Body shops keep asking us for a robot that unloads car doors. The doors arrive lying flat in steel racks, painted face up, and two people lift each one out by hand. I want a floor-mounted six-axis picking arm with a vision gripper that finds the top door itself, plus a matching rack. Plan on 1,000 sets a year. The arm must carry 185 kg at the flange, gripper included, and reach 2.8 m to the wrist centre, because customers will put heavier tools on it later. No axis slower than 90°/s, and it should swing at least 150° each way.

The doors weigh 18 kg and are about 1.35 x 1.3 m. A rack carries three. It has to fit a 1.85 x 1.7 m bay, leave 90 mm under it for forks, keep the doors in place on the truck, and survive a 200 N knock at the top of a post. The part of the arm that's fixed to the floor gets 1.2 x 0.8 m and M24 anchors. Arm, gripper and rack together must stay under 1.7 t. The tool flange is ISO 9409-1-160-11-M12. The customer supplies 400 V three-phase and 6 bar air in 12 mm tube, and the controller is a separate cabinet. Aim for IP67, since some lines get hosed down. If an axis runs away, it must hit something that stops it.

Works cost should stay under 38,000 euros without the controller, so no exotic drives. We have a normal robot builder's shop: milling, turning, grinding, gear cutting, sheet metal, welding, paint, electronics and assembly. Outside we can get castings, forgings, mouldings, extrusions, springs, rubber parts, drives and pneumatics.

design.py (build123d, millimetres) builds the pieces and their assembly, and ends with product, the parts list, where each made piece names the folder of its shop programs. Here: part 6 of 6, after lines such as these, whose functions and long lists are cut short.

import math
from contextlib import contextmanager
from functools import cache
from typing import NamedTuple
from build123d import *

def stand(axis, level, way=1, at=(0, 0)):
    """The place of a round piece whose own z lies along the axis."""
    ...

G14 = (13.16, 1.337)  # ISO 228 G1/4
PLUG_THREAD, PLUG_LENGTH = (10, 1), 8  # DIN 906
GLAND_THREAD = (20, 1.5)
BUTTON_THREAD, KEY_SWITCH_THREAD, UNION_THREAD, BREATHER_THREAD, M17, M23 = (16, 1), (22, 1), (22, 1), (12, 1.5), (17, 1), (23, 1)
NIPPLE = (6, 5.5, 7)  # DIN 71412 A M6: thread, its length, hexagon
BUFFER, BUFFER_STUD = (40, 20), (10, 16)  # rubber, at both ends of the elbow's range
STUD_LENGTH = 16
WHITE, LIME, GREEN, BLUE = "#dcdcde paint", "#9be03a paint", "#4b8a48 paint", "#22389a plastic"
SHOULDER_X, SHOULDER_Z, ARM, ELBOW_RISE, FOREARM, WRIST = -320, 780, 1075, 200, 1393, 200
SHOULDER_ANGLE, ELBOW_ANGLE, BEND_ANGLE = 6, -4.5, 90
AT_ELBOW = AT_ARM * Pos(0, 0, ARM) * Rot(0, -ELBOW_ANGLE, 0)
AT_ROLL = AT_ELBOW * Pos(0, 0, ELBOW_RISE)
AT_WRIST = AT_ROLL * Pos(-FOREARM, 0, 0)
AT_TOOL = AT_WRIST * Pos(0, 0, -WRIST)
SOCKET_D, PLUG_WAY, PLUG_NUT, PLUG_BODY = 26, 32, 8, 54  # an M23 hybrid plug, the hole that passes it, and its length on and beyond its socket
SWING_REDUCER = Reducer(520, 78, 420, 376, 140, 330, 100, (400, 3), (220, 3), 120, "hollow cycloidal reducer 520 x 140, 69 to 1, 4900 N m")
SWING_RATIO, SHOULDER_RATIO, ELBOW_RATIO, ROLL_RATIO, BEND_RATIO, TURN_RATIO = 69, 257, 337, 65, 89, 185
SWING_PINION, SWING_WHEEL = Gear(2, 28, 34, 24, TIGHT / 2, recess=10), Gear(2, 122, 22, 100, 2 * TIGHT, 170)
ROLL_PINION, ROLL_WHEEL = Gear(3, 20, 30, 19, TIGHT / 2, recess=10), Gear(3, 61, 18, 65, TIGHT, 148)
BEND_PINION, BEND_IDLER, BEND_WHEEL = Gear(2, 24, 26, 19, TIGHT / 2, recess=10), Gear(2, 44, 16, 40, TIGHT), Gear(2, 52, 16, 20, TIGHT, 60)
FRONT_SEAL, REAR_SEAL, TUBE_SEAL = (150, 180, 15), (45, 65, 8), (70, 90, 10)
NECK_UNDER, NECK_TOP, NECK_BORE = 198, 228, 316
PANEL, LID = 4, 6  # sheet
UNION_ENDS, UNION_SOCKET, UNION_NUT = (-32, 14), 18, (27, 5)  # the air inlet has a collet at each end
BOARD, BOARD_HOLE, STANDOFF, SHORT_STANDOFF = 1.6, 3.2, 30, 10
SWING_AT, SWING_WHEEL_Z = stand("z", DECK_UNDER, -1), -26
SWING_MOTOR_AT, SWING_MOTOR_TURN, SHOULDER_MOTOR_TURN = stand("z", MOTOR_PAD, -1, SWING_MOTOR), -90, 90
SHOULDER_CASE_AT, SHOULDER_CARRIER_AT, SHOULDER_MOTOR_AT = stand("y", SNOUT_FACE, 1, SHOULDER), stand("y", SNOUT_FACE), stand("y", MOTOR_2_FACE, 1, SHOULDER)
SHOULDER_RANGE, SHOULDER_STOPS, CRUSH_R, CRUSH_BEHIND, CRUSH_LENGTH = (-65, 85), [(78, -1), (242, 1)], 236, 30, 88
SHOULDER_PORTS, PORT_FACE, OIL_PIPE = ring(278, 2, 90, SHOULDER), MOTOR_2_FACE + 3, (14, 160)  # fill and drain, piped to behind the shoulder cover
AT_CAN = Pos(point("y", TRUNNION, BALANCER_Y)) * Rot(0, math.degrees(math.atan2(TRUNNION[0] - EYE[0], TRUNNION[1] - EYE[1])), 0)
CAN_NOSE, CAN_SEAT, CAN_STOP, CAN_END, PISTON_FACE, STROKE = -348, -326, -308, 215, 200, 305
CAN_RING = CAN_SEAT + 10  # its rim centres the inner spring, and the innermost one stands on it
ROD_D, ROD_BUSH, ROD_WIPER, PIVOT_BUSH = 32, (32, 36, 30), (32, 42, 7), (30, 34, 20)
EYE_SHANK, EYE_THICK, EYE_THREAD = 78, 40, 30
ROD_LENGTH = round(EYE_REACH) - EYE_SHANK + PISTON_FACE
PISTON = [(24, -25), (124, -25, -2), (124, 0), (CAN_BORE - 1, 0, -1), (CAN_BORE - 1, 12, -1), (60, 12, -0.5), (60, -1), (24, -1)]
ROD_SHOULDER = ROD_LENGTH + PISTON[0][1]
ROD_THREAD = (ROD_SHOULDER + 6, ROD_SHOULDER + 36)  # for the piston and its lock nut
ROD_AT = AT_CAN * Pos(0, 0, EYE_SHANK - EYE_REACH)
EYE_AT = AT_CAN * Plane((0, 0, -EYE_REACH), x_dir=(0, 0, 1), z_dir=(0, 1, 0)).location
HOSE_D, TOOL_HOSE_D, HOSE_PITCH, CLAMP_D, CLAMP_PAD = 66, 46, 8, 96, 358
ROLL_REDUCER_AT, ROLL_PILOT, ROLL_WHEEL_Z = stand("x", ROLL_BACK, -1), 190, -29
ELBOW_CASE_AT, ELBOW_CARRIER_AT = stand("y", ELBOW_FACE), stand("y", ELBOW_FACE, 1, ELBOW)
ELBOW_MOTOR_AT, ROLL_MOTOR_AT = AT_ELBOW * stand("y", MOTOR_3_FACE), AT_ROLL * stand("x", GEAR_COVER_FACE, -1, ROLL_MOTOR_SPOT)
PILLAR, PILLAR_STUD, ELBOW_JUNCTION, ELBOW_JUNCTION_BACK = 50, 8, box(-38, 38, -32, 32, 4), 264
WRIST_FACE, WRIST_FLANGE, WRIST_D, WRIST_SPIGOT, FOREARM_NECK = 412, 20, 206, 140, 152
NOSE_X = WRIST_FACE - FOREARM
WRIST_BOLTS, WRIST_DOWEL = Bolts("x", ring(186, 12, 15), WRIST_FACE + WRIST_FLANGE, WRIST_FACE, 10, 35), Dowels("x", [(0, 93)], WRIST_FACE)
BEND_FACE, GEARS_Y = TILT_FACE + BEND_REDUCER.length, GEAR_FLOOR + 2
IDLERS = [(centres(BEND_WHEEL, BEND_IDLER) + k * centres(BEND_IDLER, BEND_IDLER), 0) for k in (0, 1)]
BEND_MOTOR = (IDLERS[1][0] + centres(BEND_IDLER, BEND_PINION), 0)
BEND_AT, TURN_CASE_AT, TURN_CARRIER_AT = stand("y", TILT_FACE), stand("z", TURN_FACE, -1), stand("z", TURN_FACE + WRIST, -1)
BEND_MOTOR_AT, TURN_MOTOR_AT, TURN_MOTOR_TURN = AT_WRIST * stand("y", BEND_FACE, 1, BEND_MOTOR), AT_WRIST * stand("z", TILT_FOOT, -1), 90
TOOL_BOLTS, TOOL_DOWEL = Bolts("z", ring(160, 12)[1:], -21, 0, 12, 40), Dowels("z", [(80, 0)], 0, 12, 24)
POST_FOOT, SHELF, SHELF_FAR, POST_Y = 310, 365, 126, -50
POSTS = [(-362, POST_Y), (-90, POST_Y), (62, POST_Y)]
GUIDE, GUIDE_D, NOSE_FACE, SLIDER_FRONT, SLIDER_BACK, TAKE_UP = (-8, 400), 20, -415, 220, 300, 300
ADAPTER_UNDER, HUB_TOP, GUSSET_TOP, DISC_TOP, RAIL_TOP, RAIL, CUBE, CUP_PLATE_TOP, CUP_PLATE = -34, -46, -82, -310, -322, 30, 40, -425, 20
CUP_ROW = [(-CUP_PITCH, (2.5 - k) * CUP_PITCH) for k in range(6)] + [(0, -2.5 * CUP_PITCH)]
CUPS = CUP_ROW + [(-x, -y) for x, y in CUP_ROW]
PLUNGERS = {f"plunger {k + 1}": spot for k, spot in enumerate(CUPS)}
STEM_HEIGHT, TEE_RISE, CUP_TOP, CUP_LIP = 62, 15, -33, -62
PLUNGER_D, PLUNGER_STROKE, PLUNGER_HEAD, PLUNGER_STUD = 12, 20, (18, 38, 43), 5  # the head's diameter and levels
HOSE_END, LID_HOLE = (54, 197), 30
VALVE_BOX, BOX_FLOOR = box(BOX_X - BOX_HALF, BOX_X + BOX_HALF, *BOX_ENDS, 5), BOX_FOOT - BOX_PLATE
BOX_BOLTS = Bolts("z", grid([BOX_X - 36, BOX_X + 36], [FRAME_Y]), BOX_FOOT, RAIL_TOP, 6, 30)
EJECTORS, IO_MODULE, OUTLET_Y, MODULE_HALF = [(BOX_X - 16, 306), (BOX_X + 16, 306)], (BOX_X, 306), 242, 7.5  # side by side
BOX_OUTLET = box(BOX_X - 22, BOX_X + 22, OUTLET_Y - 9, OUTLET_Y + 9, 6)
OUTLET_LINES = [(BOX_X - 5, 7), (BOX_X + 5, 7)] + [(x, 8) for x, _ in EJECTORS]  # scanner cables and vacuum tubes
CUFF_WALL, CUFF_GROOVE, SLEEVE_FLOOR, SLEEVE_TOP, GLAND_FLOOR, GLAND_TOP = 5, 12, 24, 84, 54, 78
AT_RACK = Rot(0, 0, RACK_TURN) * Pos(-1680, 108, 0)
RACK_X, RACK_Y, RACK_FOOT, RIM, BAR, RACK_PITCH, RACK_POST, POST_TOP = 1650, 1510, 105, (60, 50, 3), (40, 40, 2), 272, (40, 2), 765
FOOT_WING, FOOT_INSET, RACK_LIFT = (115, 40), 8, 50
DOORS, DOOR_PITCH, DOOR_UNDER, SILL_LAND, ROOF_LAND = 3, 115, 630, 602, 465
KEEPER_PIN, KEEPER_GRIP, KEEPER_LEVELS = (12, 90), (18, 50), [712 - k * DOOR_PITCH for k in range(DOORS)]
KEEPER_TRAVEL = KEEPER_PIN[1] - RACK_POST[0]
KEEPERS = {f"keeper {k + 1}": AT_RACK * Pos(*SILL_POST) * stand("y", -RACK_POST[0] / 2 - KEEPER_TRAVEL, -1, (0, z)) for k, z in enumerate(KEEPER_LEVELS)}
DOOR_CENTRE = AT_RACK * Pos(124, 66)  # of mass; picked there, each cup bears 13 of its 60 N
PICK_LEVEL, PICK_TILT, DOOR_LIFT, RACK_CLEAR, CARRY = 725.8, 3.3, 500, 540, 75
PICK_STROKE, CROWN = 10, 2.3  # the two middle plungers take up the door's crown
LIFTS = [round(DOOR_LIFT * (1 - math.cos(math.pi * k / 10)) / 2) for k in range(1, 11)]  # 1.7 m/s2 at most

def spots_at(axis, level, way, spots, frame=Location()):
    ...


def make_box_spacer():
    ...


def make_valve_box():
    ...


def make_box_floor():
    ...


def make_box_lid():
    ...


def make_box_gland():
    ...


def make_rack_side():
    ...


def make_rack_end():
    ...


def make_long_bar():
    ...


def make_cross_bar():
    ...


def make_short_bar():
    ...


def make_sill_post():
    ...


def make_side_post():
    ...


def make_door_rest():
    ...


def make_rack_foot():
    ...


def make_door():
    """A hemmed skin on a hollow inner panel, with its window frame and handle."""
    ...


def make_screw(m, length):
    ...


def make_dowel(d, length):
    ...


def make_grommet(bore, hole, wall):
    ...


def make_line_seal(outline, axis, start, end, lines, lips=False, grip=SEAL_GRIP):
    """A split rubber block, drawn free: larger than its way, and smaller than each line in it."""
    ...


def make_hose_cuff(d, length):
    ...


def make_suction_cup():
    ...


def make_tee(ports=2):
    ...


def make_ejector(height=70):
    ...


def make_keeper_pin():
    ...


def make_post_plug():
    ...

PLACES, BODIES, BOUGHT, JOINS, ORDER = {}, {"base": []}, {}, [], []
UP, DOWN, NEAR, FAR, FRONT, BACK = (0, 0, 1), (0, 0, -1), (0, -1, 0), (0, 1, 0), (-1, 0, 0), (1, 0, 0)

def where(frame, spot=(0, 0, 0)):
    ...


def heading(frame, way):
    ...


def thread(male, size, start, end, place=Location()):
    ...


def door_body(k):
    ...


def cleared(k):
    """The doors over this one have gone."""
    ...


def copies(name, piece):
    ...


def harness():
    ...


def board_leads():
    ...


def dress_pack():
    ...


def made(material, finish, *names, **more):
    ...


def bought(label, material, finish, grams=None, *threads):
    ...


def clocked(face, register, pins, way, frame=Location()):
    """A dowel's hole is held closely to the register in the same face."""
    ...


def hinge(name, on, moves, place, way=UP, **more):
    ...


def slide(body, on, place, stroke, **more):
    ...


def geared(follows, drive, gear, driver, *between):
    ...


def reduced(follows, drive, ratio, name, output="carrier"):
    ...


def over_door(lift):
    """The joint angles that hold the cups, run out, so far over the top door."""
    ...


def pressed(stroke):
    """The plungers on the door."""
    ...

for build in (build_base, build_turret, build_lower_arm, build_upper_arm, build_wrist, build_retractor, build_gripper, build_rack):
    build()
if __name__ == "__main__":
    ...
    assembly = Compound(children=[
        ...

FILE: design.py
        *copies("Suction cup", make_suction_cup()),  # Suction cup
        *copies("Push-in tee", make_tee()),  # Push-in tee
        *copies("Push-in elbow", make_tee(1)),  # Push-in elbow
        *copies("Box spacer", make_box_spacer()),  # Box spacer
        *copies("Box floor", make_box_floor()),  # Box floor
        *copies("Valve box", make_valve_box()),  # Valve box
        *copies("Box grommet", make_line_seal(BOX_OUTLET, "z", BOX_FLOOR, BOX_BOLTS.head, [((x, OUTLET_Y), d) for x, d in OUTLET_LINES], True)),  # Box grommet
        *copies("Ejector", make_ejector()),  # Ejector
        *copies("IO module", make_ejector(76)),  # IO module
        *copies("Box lid", make_box_lid()),  # Box lid
        *copies("Lid grommet", make_grommet(26, LID_HOLE, 3)),  # Lid grommet
        *copies("Box gland", make_box_gland()),  # Box gland
        *copies("Gland cuff", make_hose_cuff(TOOL_HOSE_D, GLAND_TOP - GLAND_FLOOR)),  # Gland cuff
        *copies("Rack side", make_rack_side()),  # Rack side
        *copies("Rack end", make_rack_end()),  # Rack end
        *copies("Rack foot", make_rack_foot()),  # Rack foot
        *copies("Long bar", make_long_bar()),  # Long bar
        *copies("Short bar", make_short_bar()),  # Short bar
        *copies("Cross bar", make_cross_bar()),  # Cross bar
        *copies("Sill post", make_sill_post()),  # Sill post
        *copies("Post plug", make_post_plug()),  # Post plug
        *copies("Side post", make_side_post()),  # Side post
        *copies("Door rest", make_door_rest()),  # Door rest
        *copies("Keeper pin", make_keeper_pin()),  # Keeper pin
        *copies("Door", make_door()),  # Door
        *copies("Dowel 6x30", make_dowel(6, 30)),  # Dowel 6x30
        *copies("Dowel 8x20", make_dowel(8, 20)),  # Dowel 8x20
        *copies("Dowel 12x24", make_dowel(12, 24)),  # Dowel 12x24
        *copies("Dowel 20x50", make_dowel(20, 50)),  # Dowel 20x50
        *copies("Screw M3x8", make_screw(3, 8)),  # Screw M3x8
        *copies("Screw M4x10", make_screw(4, 10)),  # Screw M4x10
        *copies("Screw M4x16", make_screw(4, 16)),  # Screw M4x16
        *copies("Screw M5x12", make_screw(5, 12)),  # Screw M5x12
        *copies("Screw M5x16", make_screw(5, 16)),  # Screw M5x16
        *copies("Screw M5x20", make_screw(5, 20)),  # Screw M5x20
        *copies("Screw M6x12", make_screw(6, 12)),  # Screw M6x12
        *copies("Screw M6x14", make_screw(6, 14)),  # Screw M6x14
        *copies("Screw M6x16", make_screw(6, 16)),  # Screw M6x16
        *copies("Screw M6x20", make_screw(6, 20)),  # Screw M6x20
        *copies("Screw M6x30", make_screw(6, 30)),  # Screw M6x30
        *copies("Screw M6x50", make_screw(6, 50)),  # Screw M6x50
        *copies("Screw M6x60", make_screw(6, 60)),  # Screw M6x60
        *copies("Screw M8x12", make_screw(8, 12)),  # Screw M8x12
        *copies("Screw M8x20", make_screw(8, 20)),  # Screw M8x20
        *copies("Screw M8x25", make_screw(8, 25)),  # Screw M8x25
        *copies("Screw M8x30", make_screw(8, 30)),  # Screw M8x30
        *copies("Screw M8x35", make_screw(8, 35)),  # Screw M8x35
        *copies("Screw M8x40", make_screw(8, 40)),  # Screw M8x40
        *copies("Screw M8x45", make_screw(8, 45)),  # Screw M8x45
        *copies("Screw M10x25", make_screw(10, 25)),  # Screw M10x25
        *copies("Screw M10x30", make_screw(10, 30)),  # Screw M10x30
        *copies("Screw M10x35", make_screw(10, 35)),  # Screw M10x35
        *copies("Screw M10x50", make_screw(10, 50)),  # Screw M10x50
        *copies("Screw M10x60", make_screw(10, 60)),  # Screw M10x60
        *copies("Screw M10x100", make_screw(10, 100)),  # Screw M10x100
        *copies("Screw M12x40", make_screw(12, 40)),  # Screw M12x40
        *copies("Screw M12x70", make_screw(12, 70)),  # Screw M12x70
        *copies("Screw M16x35", make_screw(16, 35)),  # Screw M16x35
        *copies("Screw M16x55", make_screw(16, 55)),  # Screw M16x55
    ])

    IRON, STEEL, ALLOY, ALU, SHEET_ALU = "ductile iron", "mild steel S235", "alloy steel 42CrMo4", "aluminium 6061-T6", "aluminium 5052-H32"
    PICK_SWING = over_door(0)["swing"]
    product = {
        "name": "Six-axis picking arm with laser-guided suction gripper",
        "yearly": 1000,
        "pieces": {
            **made(IRON, WHITE, "Base", "Turret", "Balancer can", "Lower arm", "Forearm", "Wrist housing", "Support cheek", "Tilt housing", "Stop dog"),
            **made(IRON, WHITE, "Elbow housing", threads=[thread(False, 10, 0, STUD_LENGTH + 3, place) for place in spots_at("z", POST_FOOT, -1, POSTS[1:])]),
            **made("aluminium A356", WHITE, "Shoulder cover", "Cable duct", "Battery hood", "Gear cover"),
            **made("aluminium 6063-T6", "#55585c paint", "Valve box"),
            **made(STEEL, WHITE, "Stop pin", "Floor plate", "Tray cover", "Connector plate", "Board cover", "Balancer cap", "Crush tube"),
            **made(STEEL, "zinc steel", "Seal keeper", "Clamp plate"),
            **made("rubber EPDM", "black rubber", "Floor gasket", "Tray gasket", "Panel gasket"),
            **made("foam", "black rubber", "Board gasket", "Cap gasket"),  # closed-cell EPDM
            **made(STEEL, "steel", "Stop sleeve"),
            **made("steel C45", "steel", "Cable tube", "Roll tube"),  # hardened and ground where their seals run
            **made(STEEL, "steel", "Piston", threads=[thread(False, 24, PISTON[0][1], PISTON[-1][1])]),
            **made(IRON, "black paint", "Rod eye", threads=[thread(False, 24, 0, EYE_THREAD + 5, stand("x", EYE_SHANK, -1))]),
            **made("steel C45", "blackened steel", "Eye spacer", "Preload ring", "End washer"),
            **made("steel C45", WHITE, "Motor plate"),
            **made(ALLOY, "steel", "Balancer rod", threads=[thread(True, 24, -6, -EYE_THREAD), thread(True, 24, *ROD_THREAD)]),
            **made(ALLOY, "steel", "Trunnion pin", "Crank pin", "Spindle", "Idler pin", "Tool flange"),
            **made("case-hardening steel 16MnCr5", "steel", "Swing pinion", "Swing wheel", "Roll pinion", "Roll wheel", "Bend pinion", "Bend idler", "Bend wheel"),
            **made("spring steel", "blackened steel", "Outer spring", "Inner spring", "Innermost spring", "Retractor spring"),
            **made("stainless steel 304", "steel", "Guide rod"),
            **made("FR4", "green plastic", "Brake board", "Measuring board"),
            **made("PP", "black plastic", "Cable guard", "Line clamp"),
            **made("PA6", "black plastic", "Tube liner", "Lead cassette", "Lead clamp"),
            **made("PA6-GF30", "black plastic", "Retractor nose"),
            **made("PC-ABS V0", "#dcdcde plastic", "Cable cap"),
            **made(SHEET_ALU, WHITE, "Hub cover", "Head cover"),
            **made(SHEET_ALU, "aluminium", "Retractor shelf", "Trunk guide", "Scanner bracket", "Box floor", "Box lid", "Hose arm"),
            **made(ALU, WHITE, "Wrist lid"),
            **made(ALU, "aluminium", "Tool adapter", "Pedestal hub", "Gusset", "Pedestal sleeve", "Pedestal disc", "Corner knuckle", "Corner post", "Box post", "Box spacer",
                   "Hose sleeve", "Box gland", "End block", "Holder riser"),
            **made(ALU, "aluminium", "Retractor post", threads=[thread(True, 10, -3, -STUD_LENGTH)]),
            **made(ALU, "aluminium", "Cup plate", threads=[thread(False, GLAND_THREAD, 0, CUP_PLATE, place) for place in spots_at("z", CUP_PLATE_TOP, -1, CUPS)]),
            **made("aluminium A356", LIME, "Slider"),
            **made("aluminium 6063-T6", LIME, "Retractor cover"),
            **made("aluminium 6063-T6", "aluminium", "Long rail", "Cross rail"),
            **made(STEEL, GREEN, "Rack side", "Rack end", "Long bar", "Cross bar", "Short bar", "Sill post", "Side post", "Door rest", "Rack foot"),
            **BOUGHT,
            "Door": bought("car door in white, the work", "steel", "#b9c3cd paint", 18000),  # no part of the product
            "Washer": {"bought": "ISO7089 M6"},
            "Rod nut": {"bought": "ISO4035 M24"},
            "Holder nut": {"bought": "ISO7040 M8"},
            "Set screw": {"bought": "ISO4026 M6x8"},
            "Screw M8x12": {"bought": "ISO4762 M8x12"},
            "Insert": {"bought": "INSERT M6x12"},
            **{name: bought("rotary shaft seal {} x {} x {}, type A, nbr".format(*size), "rubber NBR", "black rubber")
               for name, size in (("Tube seal", TUBE_SEAL), ("Front seal", FRONT_SEAL), ("Rear seal", REAR_SEAL))},
            "Pivot bush": bought("wrapped bronze bush {} x {} x {} with grease pockets".format(*PIVOT_BUSH), "bronze", "bronze"),
            "Rod bush": bought("wrapped composite bush {} x {} x {}".format(*ROD_BUSH), "mild steel strip with sintered bronze and PTFE lining", "tin-plated steel", 46),
            "Rod wiper": bought("press-in rod wiper {} x {} x {}".format(*ROD_WIPER), "rubber NBR", "black rubber"),
            "Guide ring": {**bought("piston guide tape 5.6 x 1.5, PTFE with bronze, cut from the roll", "PTFE", "brown plastic"), "flexible": True},
            "Slider bush": bought("wrapped composite bush 20 x 23 x 15", "mild steel strip with sintered bronze and PTFE lining", "tin-plated steel", 11),
            "Glide": bought("screw-in glide 14, M6 stud", "acetal (POM)", "white plastic", 1, thread(True, 6, 0, -8)),
            "Shim washer": bought("shim ring 17 x 24 x 2, steel, DIN 988", "steel", "steel"),
            "Oil plug": bought("taper screw plug DIN906 M10x1, steel, hexagon socket 5", "steel", "zinc steel", None, thread(True, PLUG_THREAD, 0, -PLUG_LENGTH)),
            "Oil pipe": bought("extension nipple M10x1, male and female, 160 long", "steel", "zinc steel", None, thread(True, PLUG_THREAD, 0, -PLUG_LENGTH),
                               thread(False, PLUG_THREAD, OIL_PIPE[1], OIL_PIPE[1] - PLUG_LENGTH - 2)),
            **{name: bought(f"hexagon standoff M{m} x {length}, male and female", "brass", "brass", None, thread(False, m, 0, -2.5 * m), thread(True, m, -length, -length - stud))
               for name, m, length, stud in (("Standoff", 3, STANDOFF, PANEL), ("Short standoff", 3, SHORT_STANDOFF, PANEL), ("Junction pillar", 6, PILLAR, PILLAR_STUD))},
            "Grease nipple": bought("grease nipple DIN 71412 A M6", "steel", "zinc steel", None, thread(True, NIPPLE[0], 0, -NIPPLE[1])),
            "Breather": bought("breather and drain plug M12x1.5, IP67", "brass", "nickel", 14, thread(True, BREATHER_THREAD, 0, -10)),
            "Power inlet": bought("heavy-duty modular panel connector, size 24B, 500 V 40 A, with earth", "aluminium", "grey paint", 280),
            "Signal inlet": bought("circular panel connector M23, 26 poles, 60 V 7 A", "brass", "nickel", 70, thread(True, GLAND_THREAD, 0, -12)),
            "Air inlet": bought("push-in bulkhead union M22x1, for 12 mm tube at both ends", "brass", "nickel", 80, thread(True, UNION_THREAD, 0, UNION_ENDS[0] + 4)),
            "Air inlet nut": bought("thin lock nut M22x1, 27 across flats", "brass", "nickel", None, thread(False, UNION_THREAD, 0, UNION_NUT[1])),
            "Brake button": bought("panel push button 16 mm, normally open, 60 V 2 A", "steel", "black plastic", 12, thread(True, BUTTON_THREAD, 0, -20)),
            "Key switch": bought("key switch M22, spring return, normally open, 24 V 6 A", "brass", "nickel", 60, thread(True, KEY_SWITCH_THREAD, 0, -40)),
            "Motor plug": bought("angled hybrid plug M17, long body, keyed, 630 V 14 A", "brass", "nickel", 70, thread(True, M17, 0, -5)),
            "Hybrid plug": bought("straight hybrid plug M23, keyed, 630 V 30 A, IP67", "brass", "nickel", 110, thread(False, M23, -PLUG_NUT, 0)),
            "Harness seal": bought("split sealing insert for a 52 x 32 gland, lines of 22 and 12", "rubber EPDM", "black rubber"),
            "Apron grommet": bought("rubber grommet 40 x 50 for 6 mm sheet", "rubber", "black rubber"),
            "Box grommet": bought("split rubber grommet 90 x 24 that grips four lines", "rubber", "black rubber"),
            "Battery gland": bought("cable gland M12x1.5 for leads of 3 to 6.5, IP67", "brass", "nickel", 20, thread(True, BREATHER_THREAD, 0, -10)),
            "Lid grommet": bought("rubber grommet 26 x 30 for 3 mm sheet", "rubber", "black rubber"),
            "Cap grommet": bought("split rubber grommet 12 x 32 for 3 mm walls", "rubber", "black rubber"),
            "Large cap grommet": bought("split rubber grommet 16 x 32 for 3 mm walls", "rubber", "black rubber"),
            "Battery": bought("sealed primary battery pack 7.2 V 7.2 Ah, IP67, fused, with crimped lead and loose plug housing", "ABS", "black plastic", 230),
            "Cable saddle": bought("twin cable saddle 22 and 12", "PA6", "black plastic"),
            "Arm buffer": bought("hard rubber stop buffer 40 x 20, M10 stud", "rubber", "#c8c8cc rubber", 60, thread(True, BUFFER_STUD[0], 0, -BUFFER_STUD[1])),
            "Slide buffer": bought("rubber buffer 25 x 20, M6 stud", "rubber", "black rubber", 18, thread(True, 6, 0, -LID)),
            "Post buffer": bought("rubber buffer 26 x 35, M10 tapped", "rubber", "#c8c8cc rubber", 30, thread(False, 10, 0, -STUD_LENGTH - 1)),
            "Hose clamp": bought("dress pack hose clamp NW 66, ribbed, with foot", "PA6", "black plastic"),
            "Hose holder": bought("dress pack ball-joint hose holder NW 66, ribbed jaws", "PA6", "black plastic"),
            "Hose guide": bought("dress pack ball-joint hose holder NW 66, sliding jaws", "PA6", "black plastic"),
            **{name: bought(f"dress pack swivel end cuff NW {d}, split and ribbed", "PA6", "black plastic") for name, d in (("Hose cuff", HOSE_D), ("Gland cuff", TOOL_HOSE_D))},
            "Cover strip": bought("self-adhesive rubber rubbing strip 20 x 3", "rubber EPDM", "black rubber"),
            "Wear ring": bought("dress pack protector ring NW 66", "PA6", "black plastic"),
            "Slot nut": bought("T-slot nut M6, slot 8", "steel", "zinc steel", None, thread(False, 6, -2.2, -8.6)),
            "Push-in tee": bought("push-in tee G1/4 for 8 mm tube", "PBT", "black plastic", 22, thread(True, G14, 0, -8)),
            "Push-in elbow": bought("push-in elbow G1/4 for 8 mm tube", "PBT", "black plastic", 18, thread(True, G14, 0, -8)),
            "Ejector": bought("compact vacuum ejector with valve and vacuum switch, 24 V 3 W, 6 bar", "aluminium", "aluminium", 210),
            "IO module": bought("fieldbus I/O module and Ethernet switch, 24 V 4 W", "PBT", "grey plastic", 160),
            "Post plug": bought("tube end plug or cap, plug for tube dia. 40 x 1-2.5", "LDPE", "#4b8a48 plastic"),
            "Keeper pin": bought("detent pin {} x {} with spring ball and grip".format(*KEEPER_PIN), "steel", "blackened steel"),
        },
        "bodies": BODIES,
        "joins": JOINS,
        "joints": [
            hinge("swing", "base", "turret", Pos(0, 0, NECK_TOP + SWING_REDUCER.length / 2), range=[-170, 170]),
            hinge("shoulder", "turret", "arm", SHOULDER_CASE_AT, DOWN, range=[end - SHOULDER_ANGLE for end in SHOULDER_RANGE]),
            # The bare arm's ranges; with hose and gripper fitted the controller stops the elbow at -90 degrees, and the wrist early too
            hinge("elbow", "arm", "elbow", AT_ELBOW * ELBOW_CASE_AT, DOWN, range=[-180 - ELBOW_ANGLE, 70 - ELBOW_ANGLE]),
            hinge("roll", "elbow", "forearm", AT_ROLL, FRONT, range=[-300, 300]),
            hinge("bend", "forearm", "tilt", AT_WRIST, NEAR, range=[-120 - BEND_ANGLE, 120 - BEND_ANGLE]),
            hinge("turn", "tilt", "tool", AT_WRIST * TURN_CASE_AT, range=[-360, 360]),
            hinge("swing wheel", "turret", "swing wheel", SWING_AT, DOWN),
            hinge("swing rotor", "turret", "swing rotor", SWING_MOTOR_AT, DOWN),
            hinge("shoulder rotor", "turret", "shoulder rotor", SHOULDER_MOTOR_AT, DOWN),
            hinge("elbow rotor", "elbow", "elbow rotor", ELBOW_MOTOR_AT, DOWN),
            hinge("roll wheel", "elbow", "roll wheel", AT_ROLL * ROLL_REDUCER_AT),
            hinge("roll rotor", "elbow", "roll rotor", ROLL_MOTOR_AT),
            *[hinge(name, "forearm", name, AT_WRIST * stand("y", GEARS_Y, -1, spot))
              for name, spot in zip(("bend wheel", "front idler", "rear idler", "bend rotor"), [(0, 0), *IDLERS, BEND_MOTOR])],
            hinge("turn rotor", "tilt", "turn rotor", TURN_MOTOR_AT),
            hinge("balancer", "turret", "can", AT_CAN, FAR),
            {"name": "balancer rod", "type": "slide", "on": "can", "moves": "rod", "at": where(AT_CAN, (0, 0, CAN_SEAT)), "axis": heading(AT_CAN, DOWN), "range": [-3, STROKE]},
            {"name": "retractor", "type": "slide", "on": "elbow", "moves": "slider", "at": where(AT_ELBOW, (SLIDER_FRONT, *GUIDE)), "axis": heading(AT_ELBOW, FRONT), "range": [0, TAKE_UP]},

            slide("rack", "base", AT_RACK, RACK_LIFT, loose=True),  # it only stands on the floor, and a fork-lift takes it away
            {"name": "door", "type": "turn-slide", "on": "rack", "moves": "door", "at": [0, 0, SILL_LAND], "axis": UP, "range": {"slide": [0, DOOR_LIFT], "turn": [0, CARRY]},
             "after": {"door.slide": DOOR_LIFT}, "loose": True},
            *[slide(door_body(k), "rack", DOOR_CENTRE * Pos(0, 0, SILL_LAND - k * DOOR_PITCH), RACK_CLEAR, after=cleared(k), loose=True) for k in range(1, DOORS)],
            *[{**slide(body, "rack", place * Pos(0, 0, -KEEPER_TRAVEL - RACK_POST[0] / 2), 0, comes_out=True), "range": [-KEEPER_TRAVEL, KEEPER_TRAVEL]} for body, place in KEEPERS.items()],
            *[slide(body, "tool", AT_TOOL * Pos(*spot, CUP_PLATE_TOP), PLUNGER_STROKE, holds_by="load") for body, spot in PLUNGERS.items()],
        ],
        "loops": [{"between": ["rod", "arm"], "at": where(EYE_AT), "axis": heading(EYE_AT, UP)}],
        "stops": [
            {"joint": "balancer rod", "at": -3, "between": ["Piston-1", "Balancer cap-1"]},
            {"joint": "balancer rod", "at": STROKE, "between": ["Stop sleeve-1", "Balancer can-1"]},
            *[{"joint": body, "at": -KEEPER_TRAVEL, "between": [f"Keeper pin-{k}", "Sill post-1"]} for k, body in enumerate(KEEPERS, 1)],
            {"joint": "retractor", "at": 0, "between": ["Slider-1", "End block-1"]},
            {"joint": "retractor", "at": TAKE_UP, "between": ["Slider-1", "Slide buffer-1"]},
            *[{"joint": body, "at": end, "between": [f"Plunger rod-{k}", f"Cup stem-{k}"]} for k, body in enumerate(PLUNGERS, 1) for end in (0, PLUNGER_STROKE)],
        ],
        "couples": [
            reduced("swing wheel", "swing", -SWING_RATIO, "Swing reducer"),
            geared("swing rotor", "swing wheel", SWING_PINION, SWING_WHEEL, "Swing pinion-1", "Swing wheel-1"),
            reduced("shoulder rotor", "shoulder", SHOULDER_RATIO, "Shoulder reducer"),
            reduced("elbow rotor", "elbow", -ELBOW_RATIO, "Elbow reducer"),
            reduced("roll wheel", "roll", -ROLL_RATIO, "Roll reducer"),
            geared("roll rotor", "roll wheel", ROLL_PINION, ROLL_WHEEL, "Roll pinion-1", "Roll wheel-1"),
            reduced("bend wheel", "bend", -BEND_RATIO, "Bend reducer", "case"),
            geared("front idler", "bend wheel", BEND_IDLER, BEND_WHEEL, "Bend idler-1", "Bend wheel-1"),
            geared("rear idler", "front idler", BEND_IDLER, BEND_IDLER, "Bend idler-2", "Bend idler-1"),
            geared("bend rotor", "rear idler", BEND_PINION, BEND_IDLER, "Bend pinion-1", "Bend idler-2"),
            reduced("turn rotor", "turn", TURN_RATIO, "Turn reducer"),
        ],
        "springs": [
            *[{"copy": copy, "from": ["can", where(AT_CAN, (0, 0, CAN_SEAT))], "to": ["rod", where(ROD_AT, (0, 0, ROD_LENGTH))]} for copy in ("Outer spring-1", "Inner spring-1")],
            {"copy": "Innermost spring-1", "from": ["can", where(AT_CAN, (0, 0, CAN_RING))], "to": ["rod", where(ROD_AT, (0, 0, ROD_SHOULDER))]},
            {"copy": "Retractor spring-1", "from": ["elbow", where(AT_ELBOW, (NOSE_FACE, *GUIDE))], "to": ["slider", where(AT_ELBOW, (SLIDER_FRONT, *GUIDE))]},
        ],
        # The controller's cabinet (three-phase 400 V, 25 A) holds the six drives, the contactors and the stop button, which cuts drives and brakes.
        # Motor rails, 400 V from those drives, at the power inlet: peak 30 A (motors 1 and 3), 38 A (2), 14 A (4 and 5), 8 A (6), with earth.
        # Earth: 6 mm2 from the power inlet to a screw of its own in the base, and a core in each motor's cable.
        # Brake rail, 24 V 6 A at the power inlet, fused on the brake board: the cabinet's contactor passes it to six coils of 1 A, each with a 33 V clamp so that it closes fast.
        # A button passes it to one coil, and only while the key switch is held.
        # Measuring rail, 24 V 0.3 A, at signal inlet 1: the measuring board excites and reads the six resolvers.
        # Without that rail it counts turns on the 7.2 V battery, with exciter and converters switched on for short pulses only: 0.4 mA on average, two years.
        # Tool rail, 24 V 2 A and Ethernet, at signal inlet 2, and air at 6 bar: through the blue hose to the I/O module, both scanners and both ejectors.
        # The 28 mm power and brake trunk (9 x 4, 9 x 1.5, 12 x 0.5 and 1 x 6 mm2) and the 12 mm resolver trunk reach the turret's junction block (motors 1 and 2).
        # A 22 mm and a 12 mm trunk run on to the cable cap's (motors 3 to 6).
        # From a block, one hybrid cable with a keyed plug carries each motor's power, brake and resolver.
        "cables": harness() + board_leads() + dress_pack(),
        # Rated torque is at most motor x ratio x 0.85, up to the motor's rated speed; it falls off toward the top speed, which asks 3900 rpm of motors 2 and 5, and 5900 at most of the others.
        # The balancer takes 2.6 kN m off the shoulder at 45 degrees, and 5.1 at 85; with 185 kg on the flange, 6.1 at most are left to the drive.
        "drives": [{"joint": joint, "by": [f"{motor} stator-1", f"{motor} rotor-1"], "rated": rated, "peak": peak, "speed": speed, "brake": True} for joint, motor, rated, peak, speed in (
            ("swing", "Main motor", 4000, 10000, 100), ("shoulder", "Shoulder motor", 6200, 15000, 90), ("elbow", "Elbow motor", 5000, 10000, 90),
            ("roll", "Roll motor", 1200, 2400, 170), ("bend", "Wrist motor", 1200, 2400, 120), ("turn", "Turn motor", 600, 1200, 190))],
        "tools": [{"on": "Tool flange-1", "at": where(AT_TOOL), "payload_kg": 185}],  # gripper included
        "order": ORDER,
        "show": [
            {"move": {**over_door(350), "swing": PICK_SWING - 8, "roll": 14, "turn": 25, "retractor": 160}, "seconds": 1.2},
            {"move": {"swing": PICK_SWING + 8, "roll": -14, "turn": -25}, "seconds": 0.8},
            {"move": {**over_door(120), "retractor": 60}, "seconds": 0.7},
            {"move": over_door(PICK_STROKE), "seconds": 0.4},
            {"move": {**over_door(-PICK_STROKE), **pressed(PICK_STROKE)}, "seconds": 0.3},
            {"move": {**over_door(0), **pressed(0)}, "seconds": 0.2},
            *[{"move": {**over_door(lift), "door.slide": lift}, "seconds": 0.12, "steady": True} for lift in LIFTS],
            {"move": {"swing": PICK_SWING + CARRY, "door.turn": CARRY}, "seconds": 1.6},
        ],
        "tolerances": {"Forearm": clocked([NOSE_X, 80, 0], [NOSE_X - 1, WRIST_SPIGOT / 2, 0], WRIST_DOWEL, 1, Pos(-FOREARM, 0, 0)),
                       "Wrist housing": clocked([WRIST_FACE, 80, 0], [WRIST_FACE - 2, WRIST_SPIGOT / 2, 0], WRIST_DOWEL, -1),
                       "Tool flange": clocked([0, 60, 0], [0, 50, 3], TOOL_DOWEL, 1), "Tool adapter": clocked([0, 60, 0], [0, 50, 3], TOOL_DOWEL, -1)},
        "stands": False,
        "mounted": ["Base-1"],
        "spec": {
            "grams": 1505000,
            "volts": 400,
            "ip": 67,  # the aim, still missed at the cable cap's outlets and the valve box. Lines enter through sealing inserts, grommets and the battery's gland; the cable cap and the sheet covers of base and turret lie on gaskets, the stiff ones on flange sealant
            "mates": [["Tool flange-1", "PCD 160"]],
            "flows": [{"of": "air", "bar": 0.7, "bore": 5, "in": where(AT_TOOL, (*CUP_ROW[-1], CUP_PLATE_TOP - CUP_PLATE + CUP_TOP - 6)),
                       "out": where(AT_TOOL, (*CUP_ROW[-1], CUP_PLATE_TOP + STEM_HEIGHT + TEE_RISE))}],
        },
    }
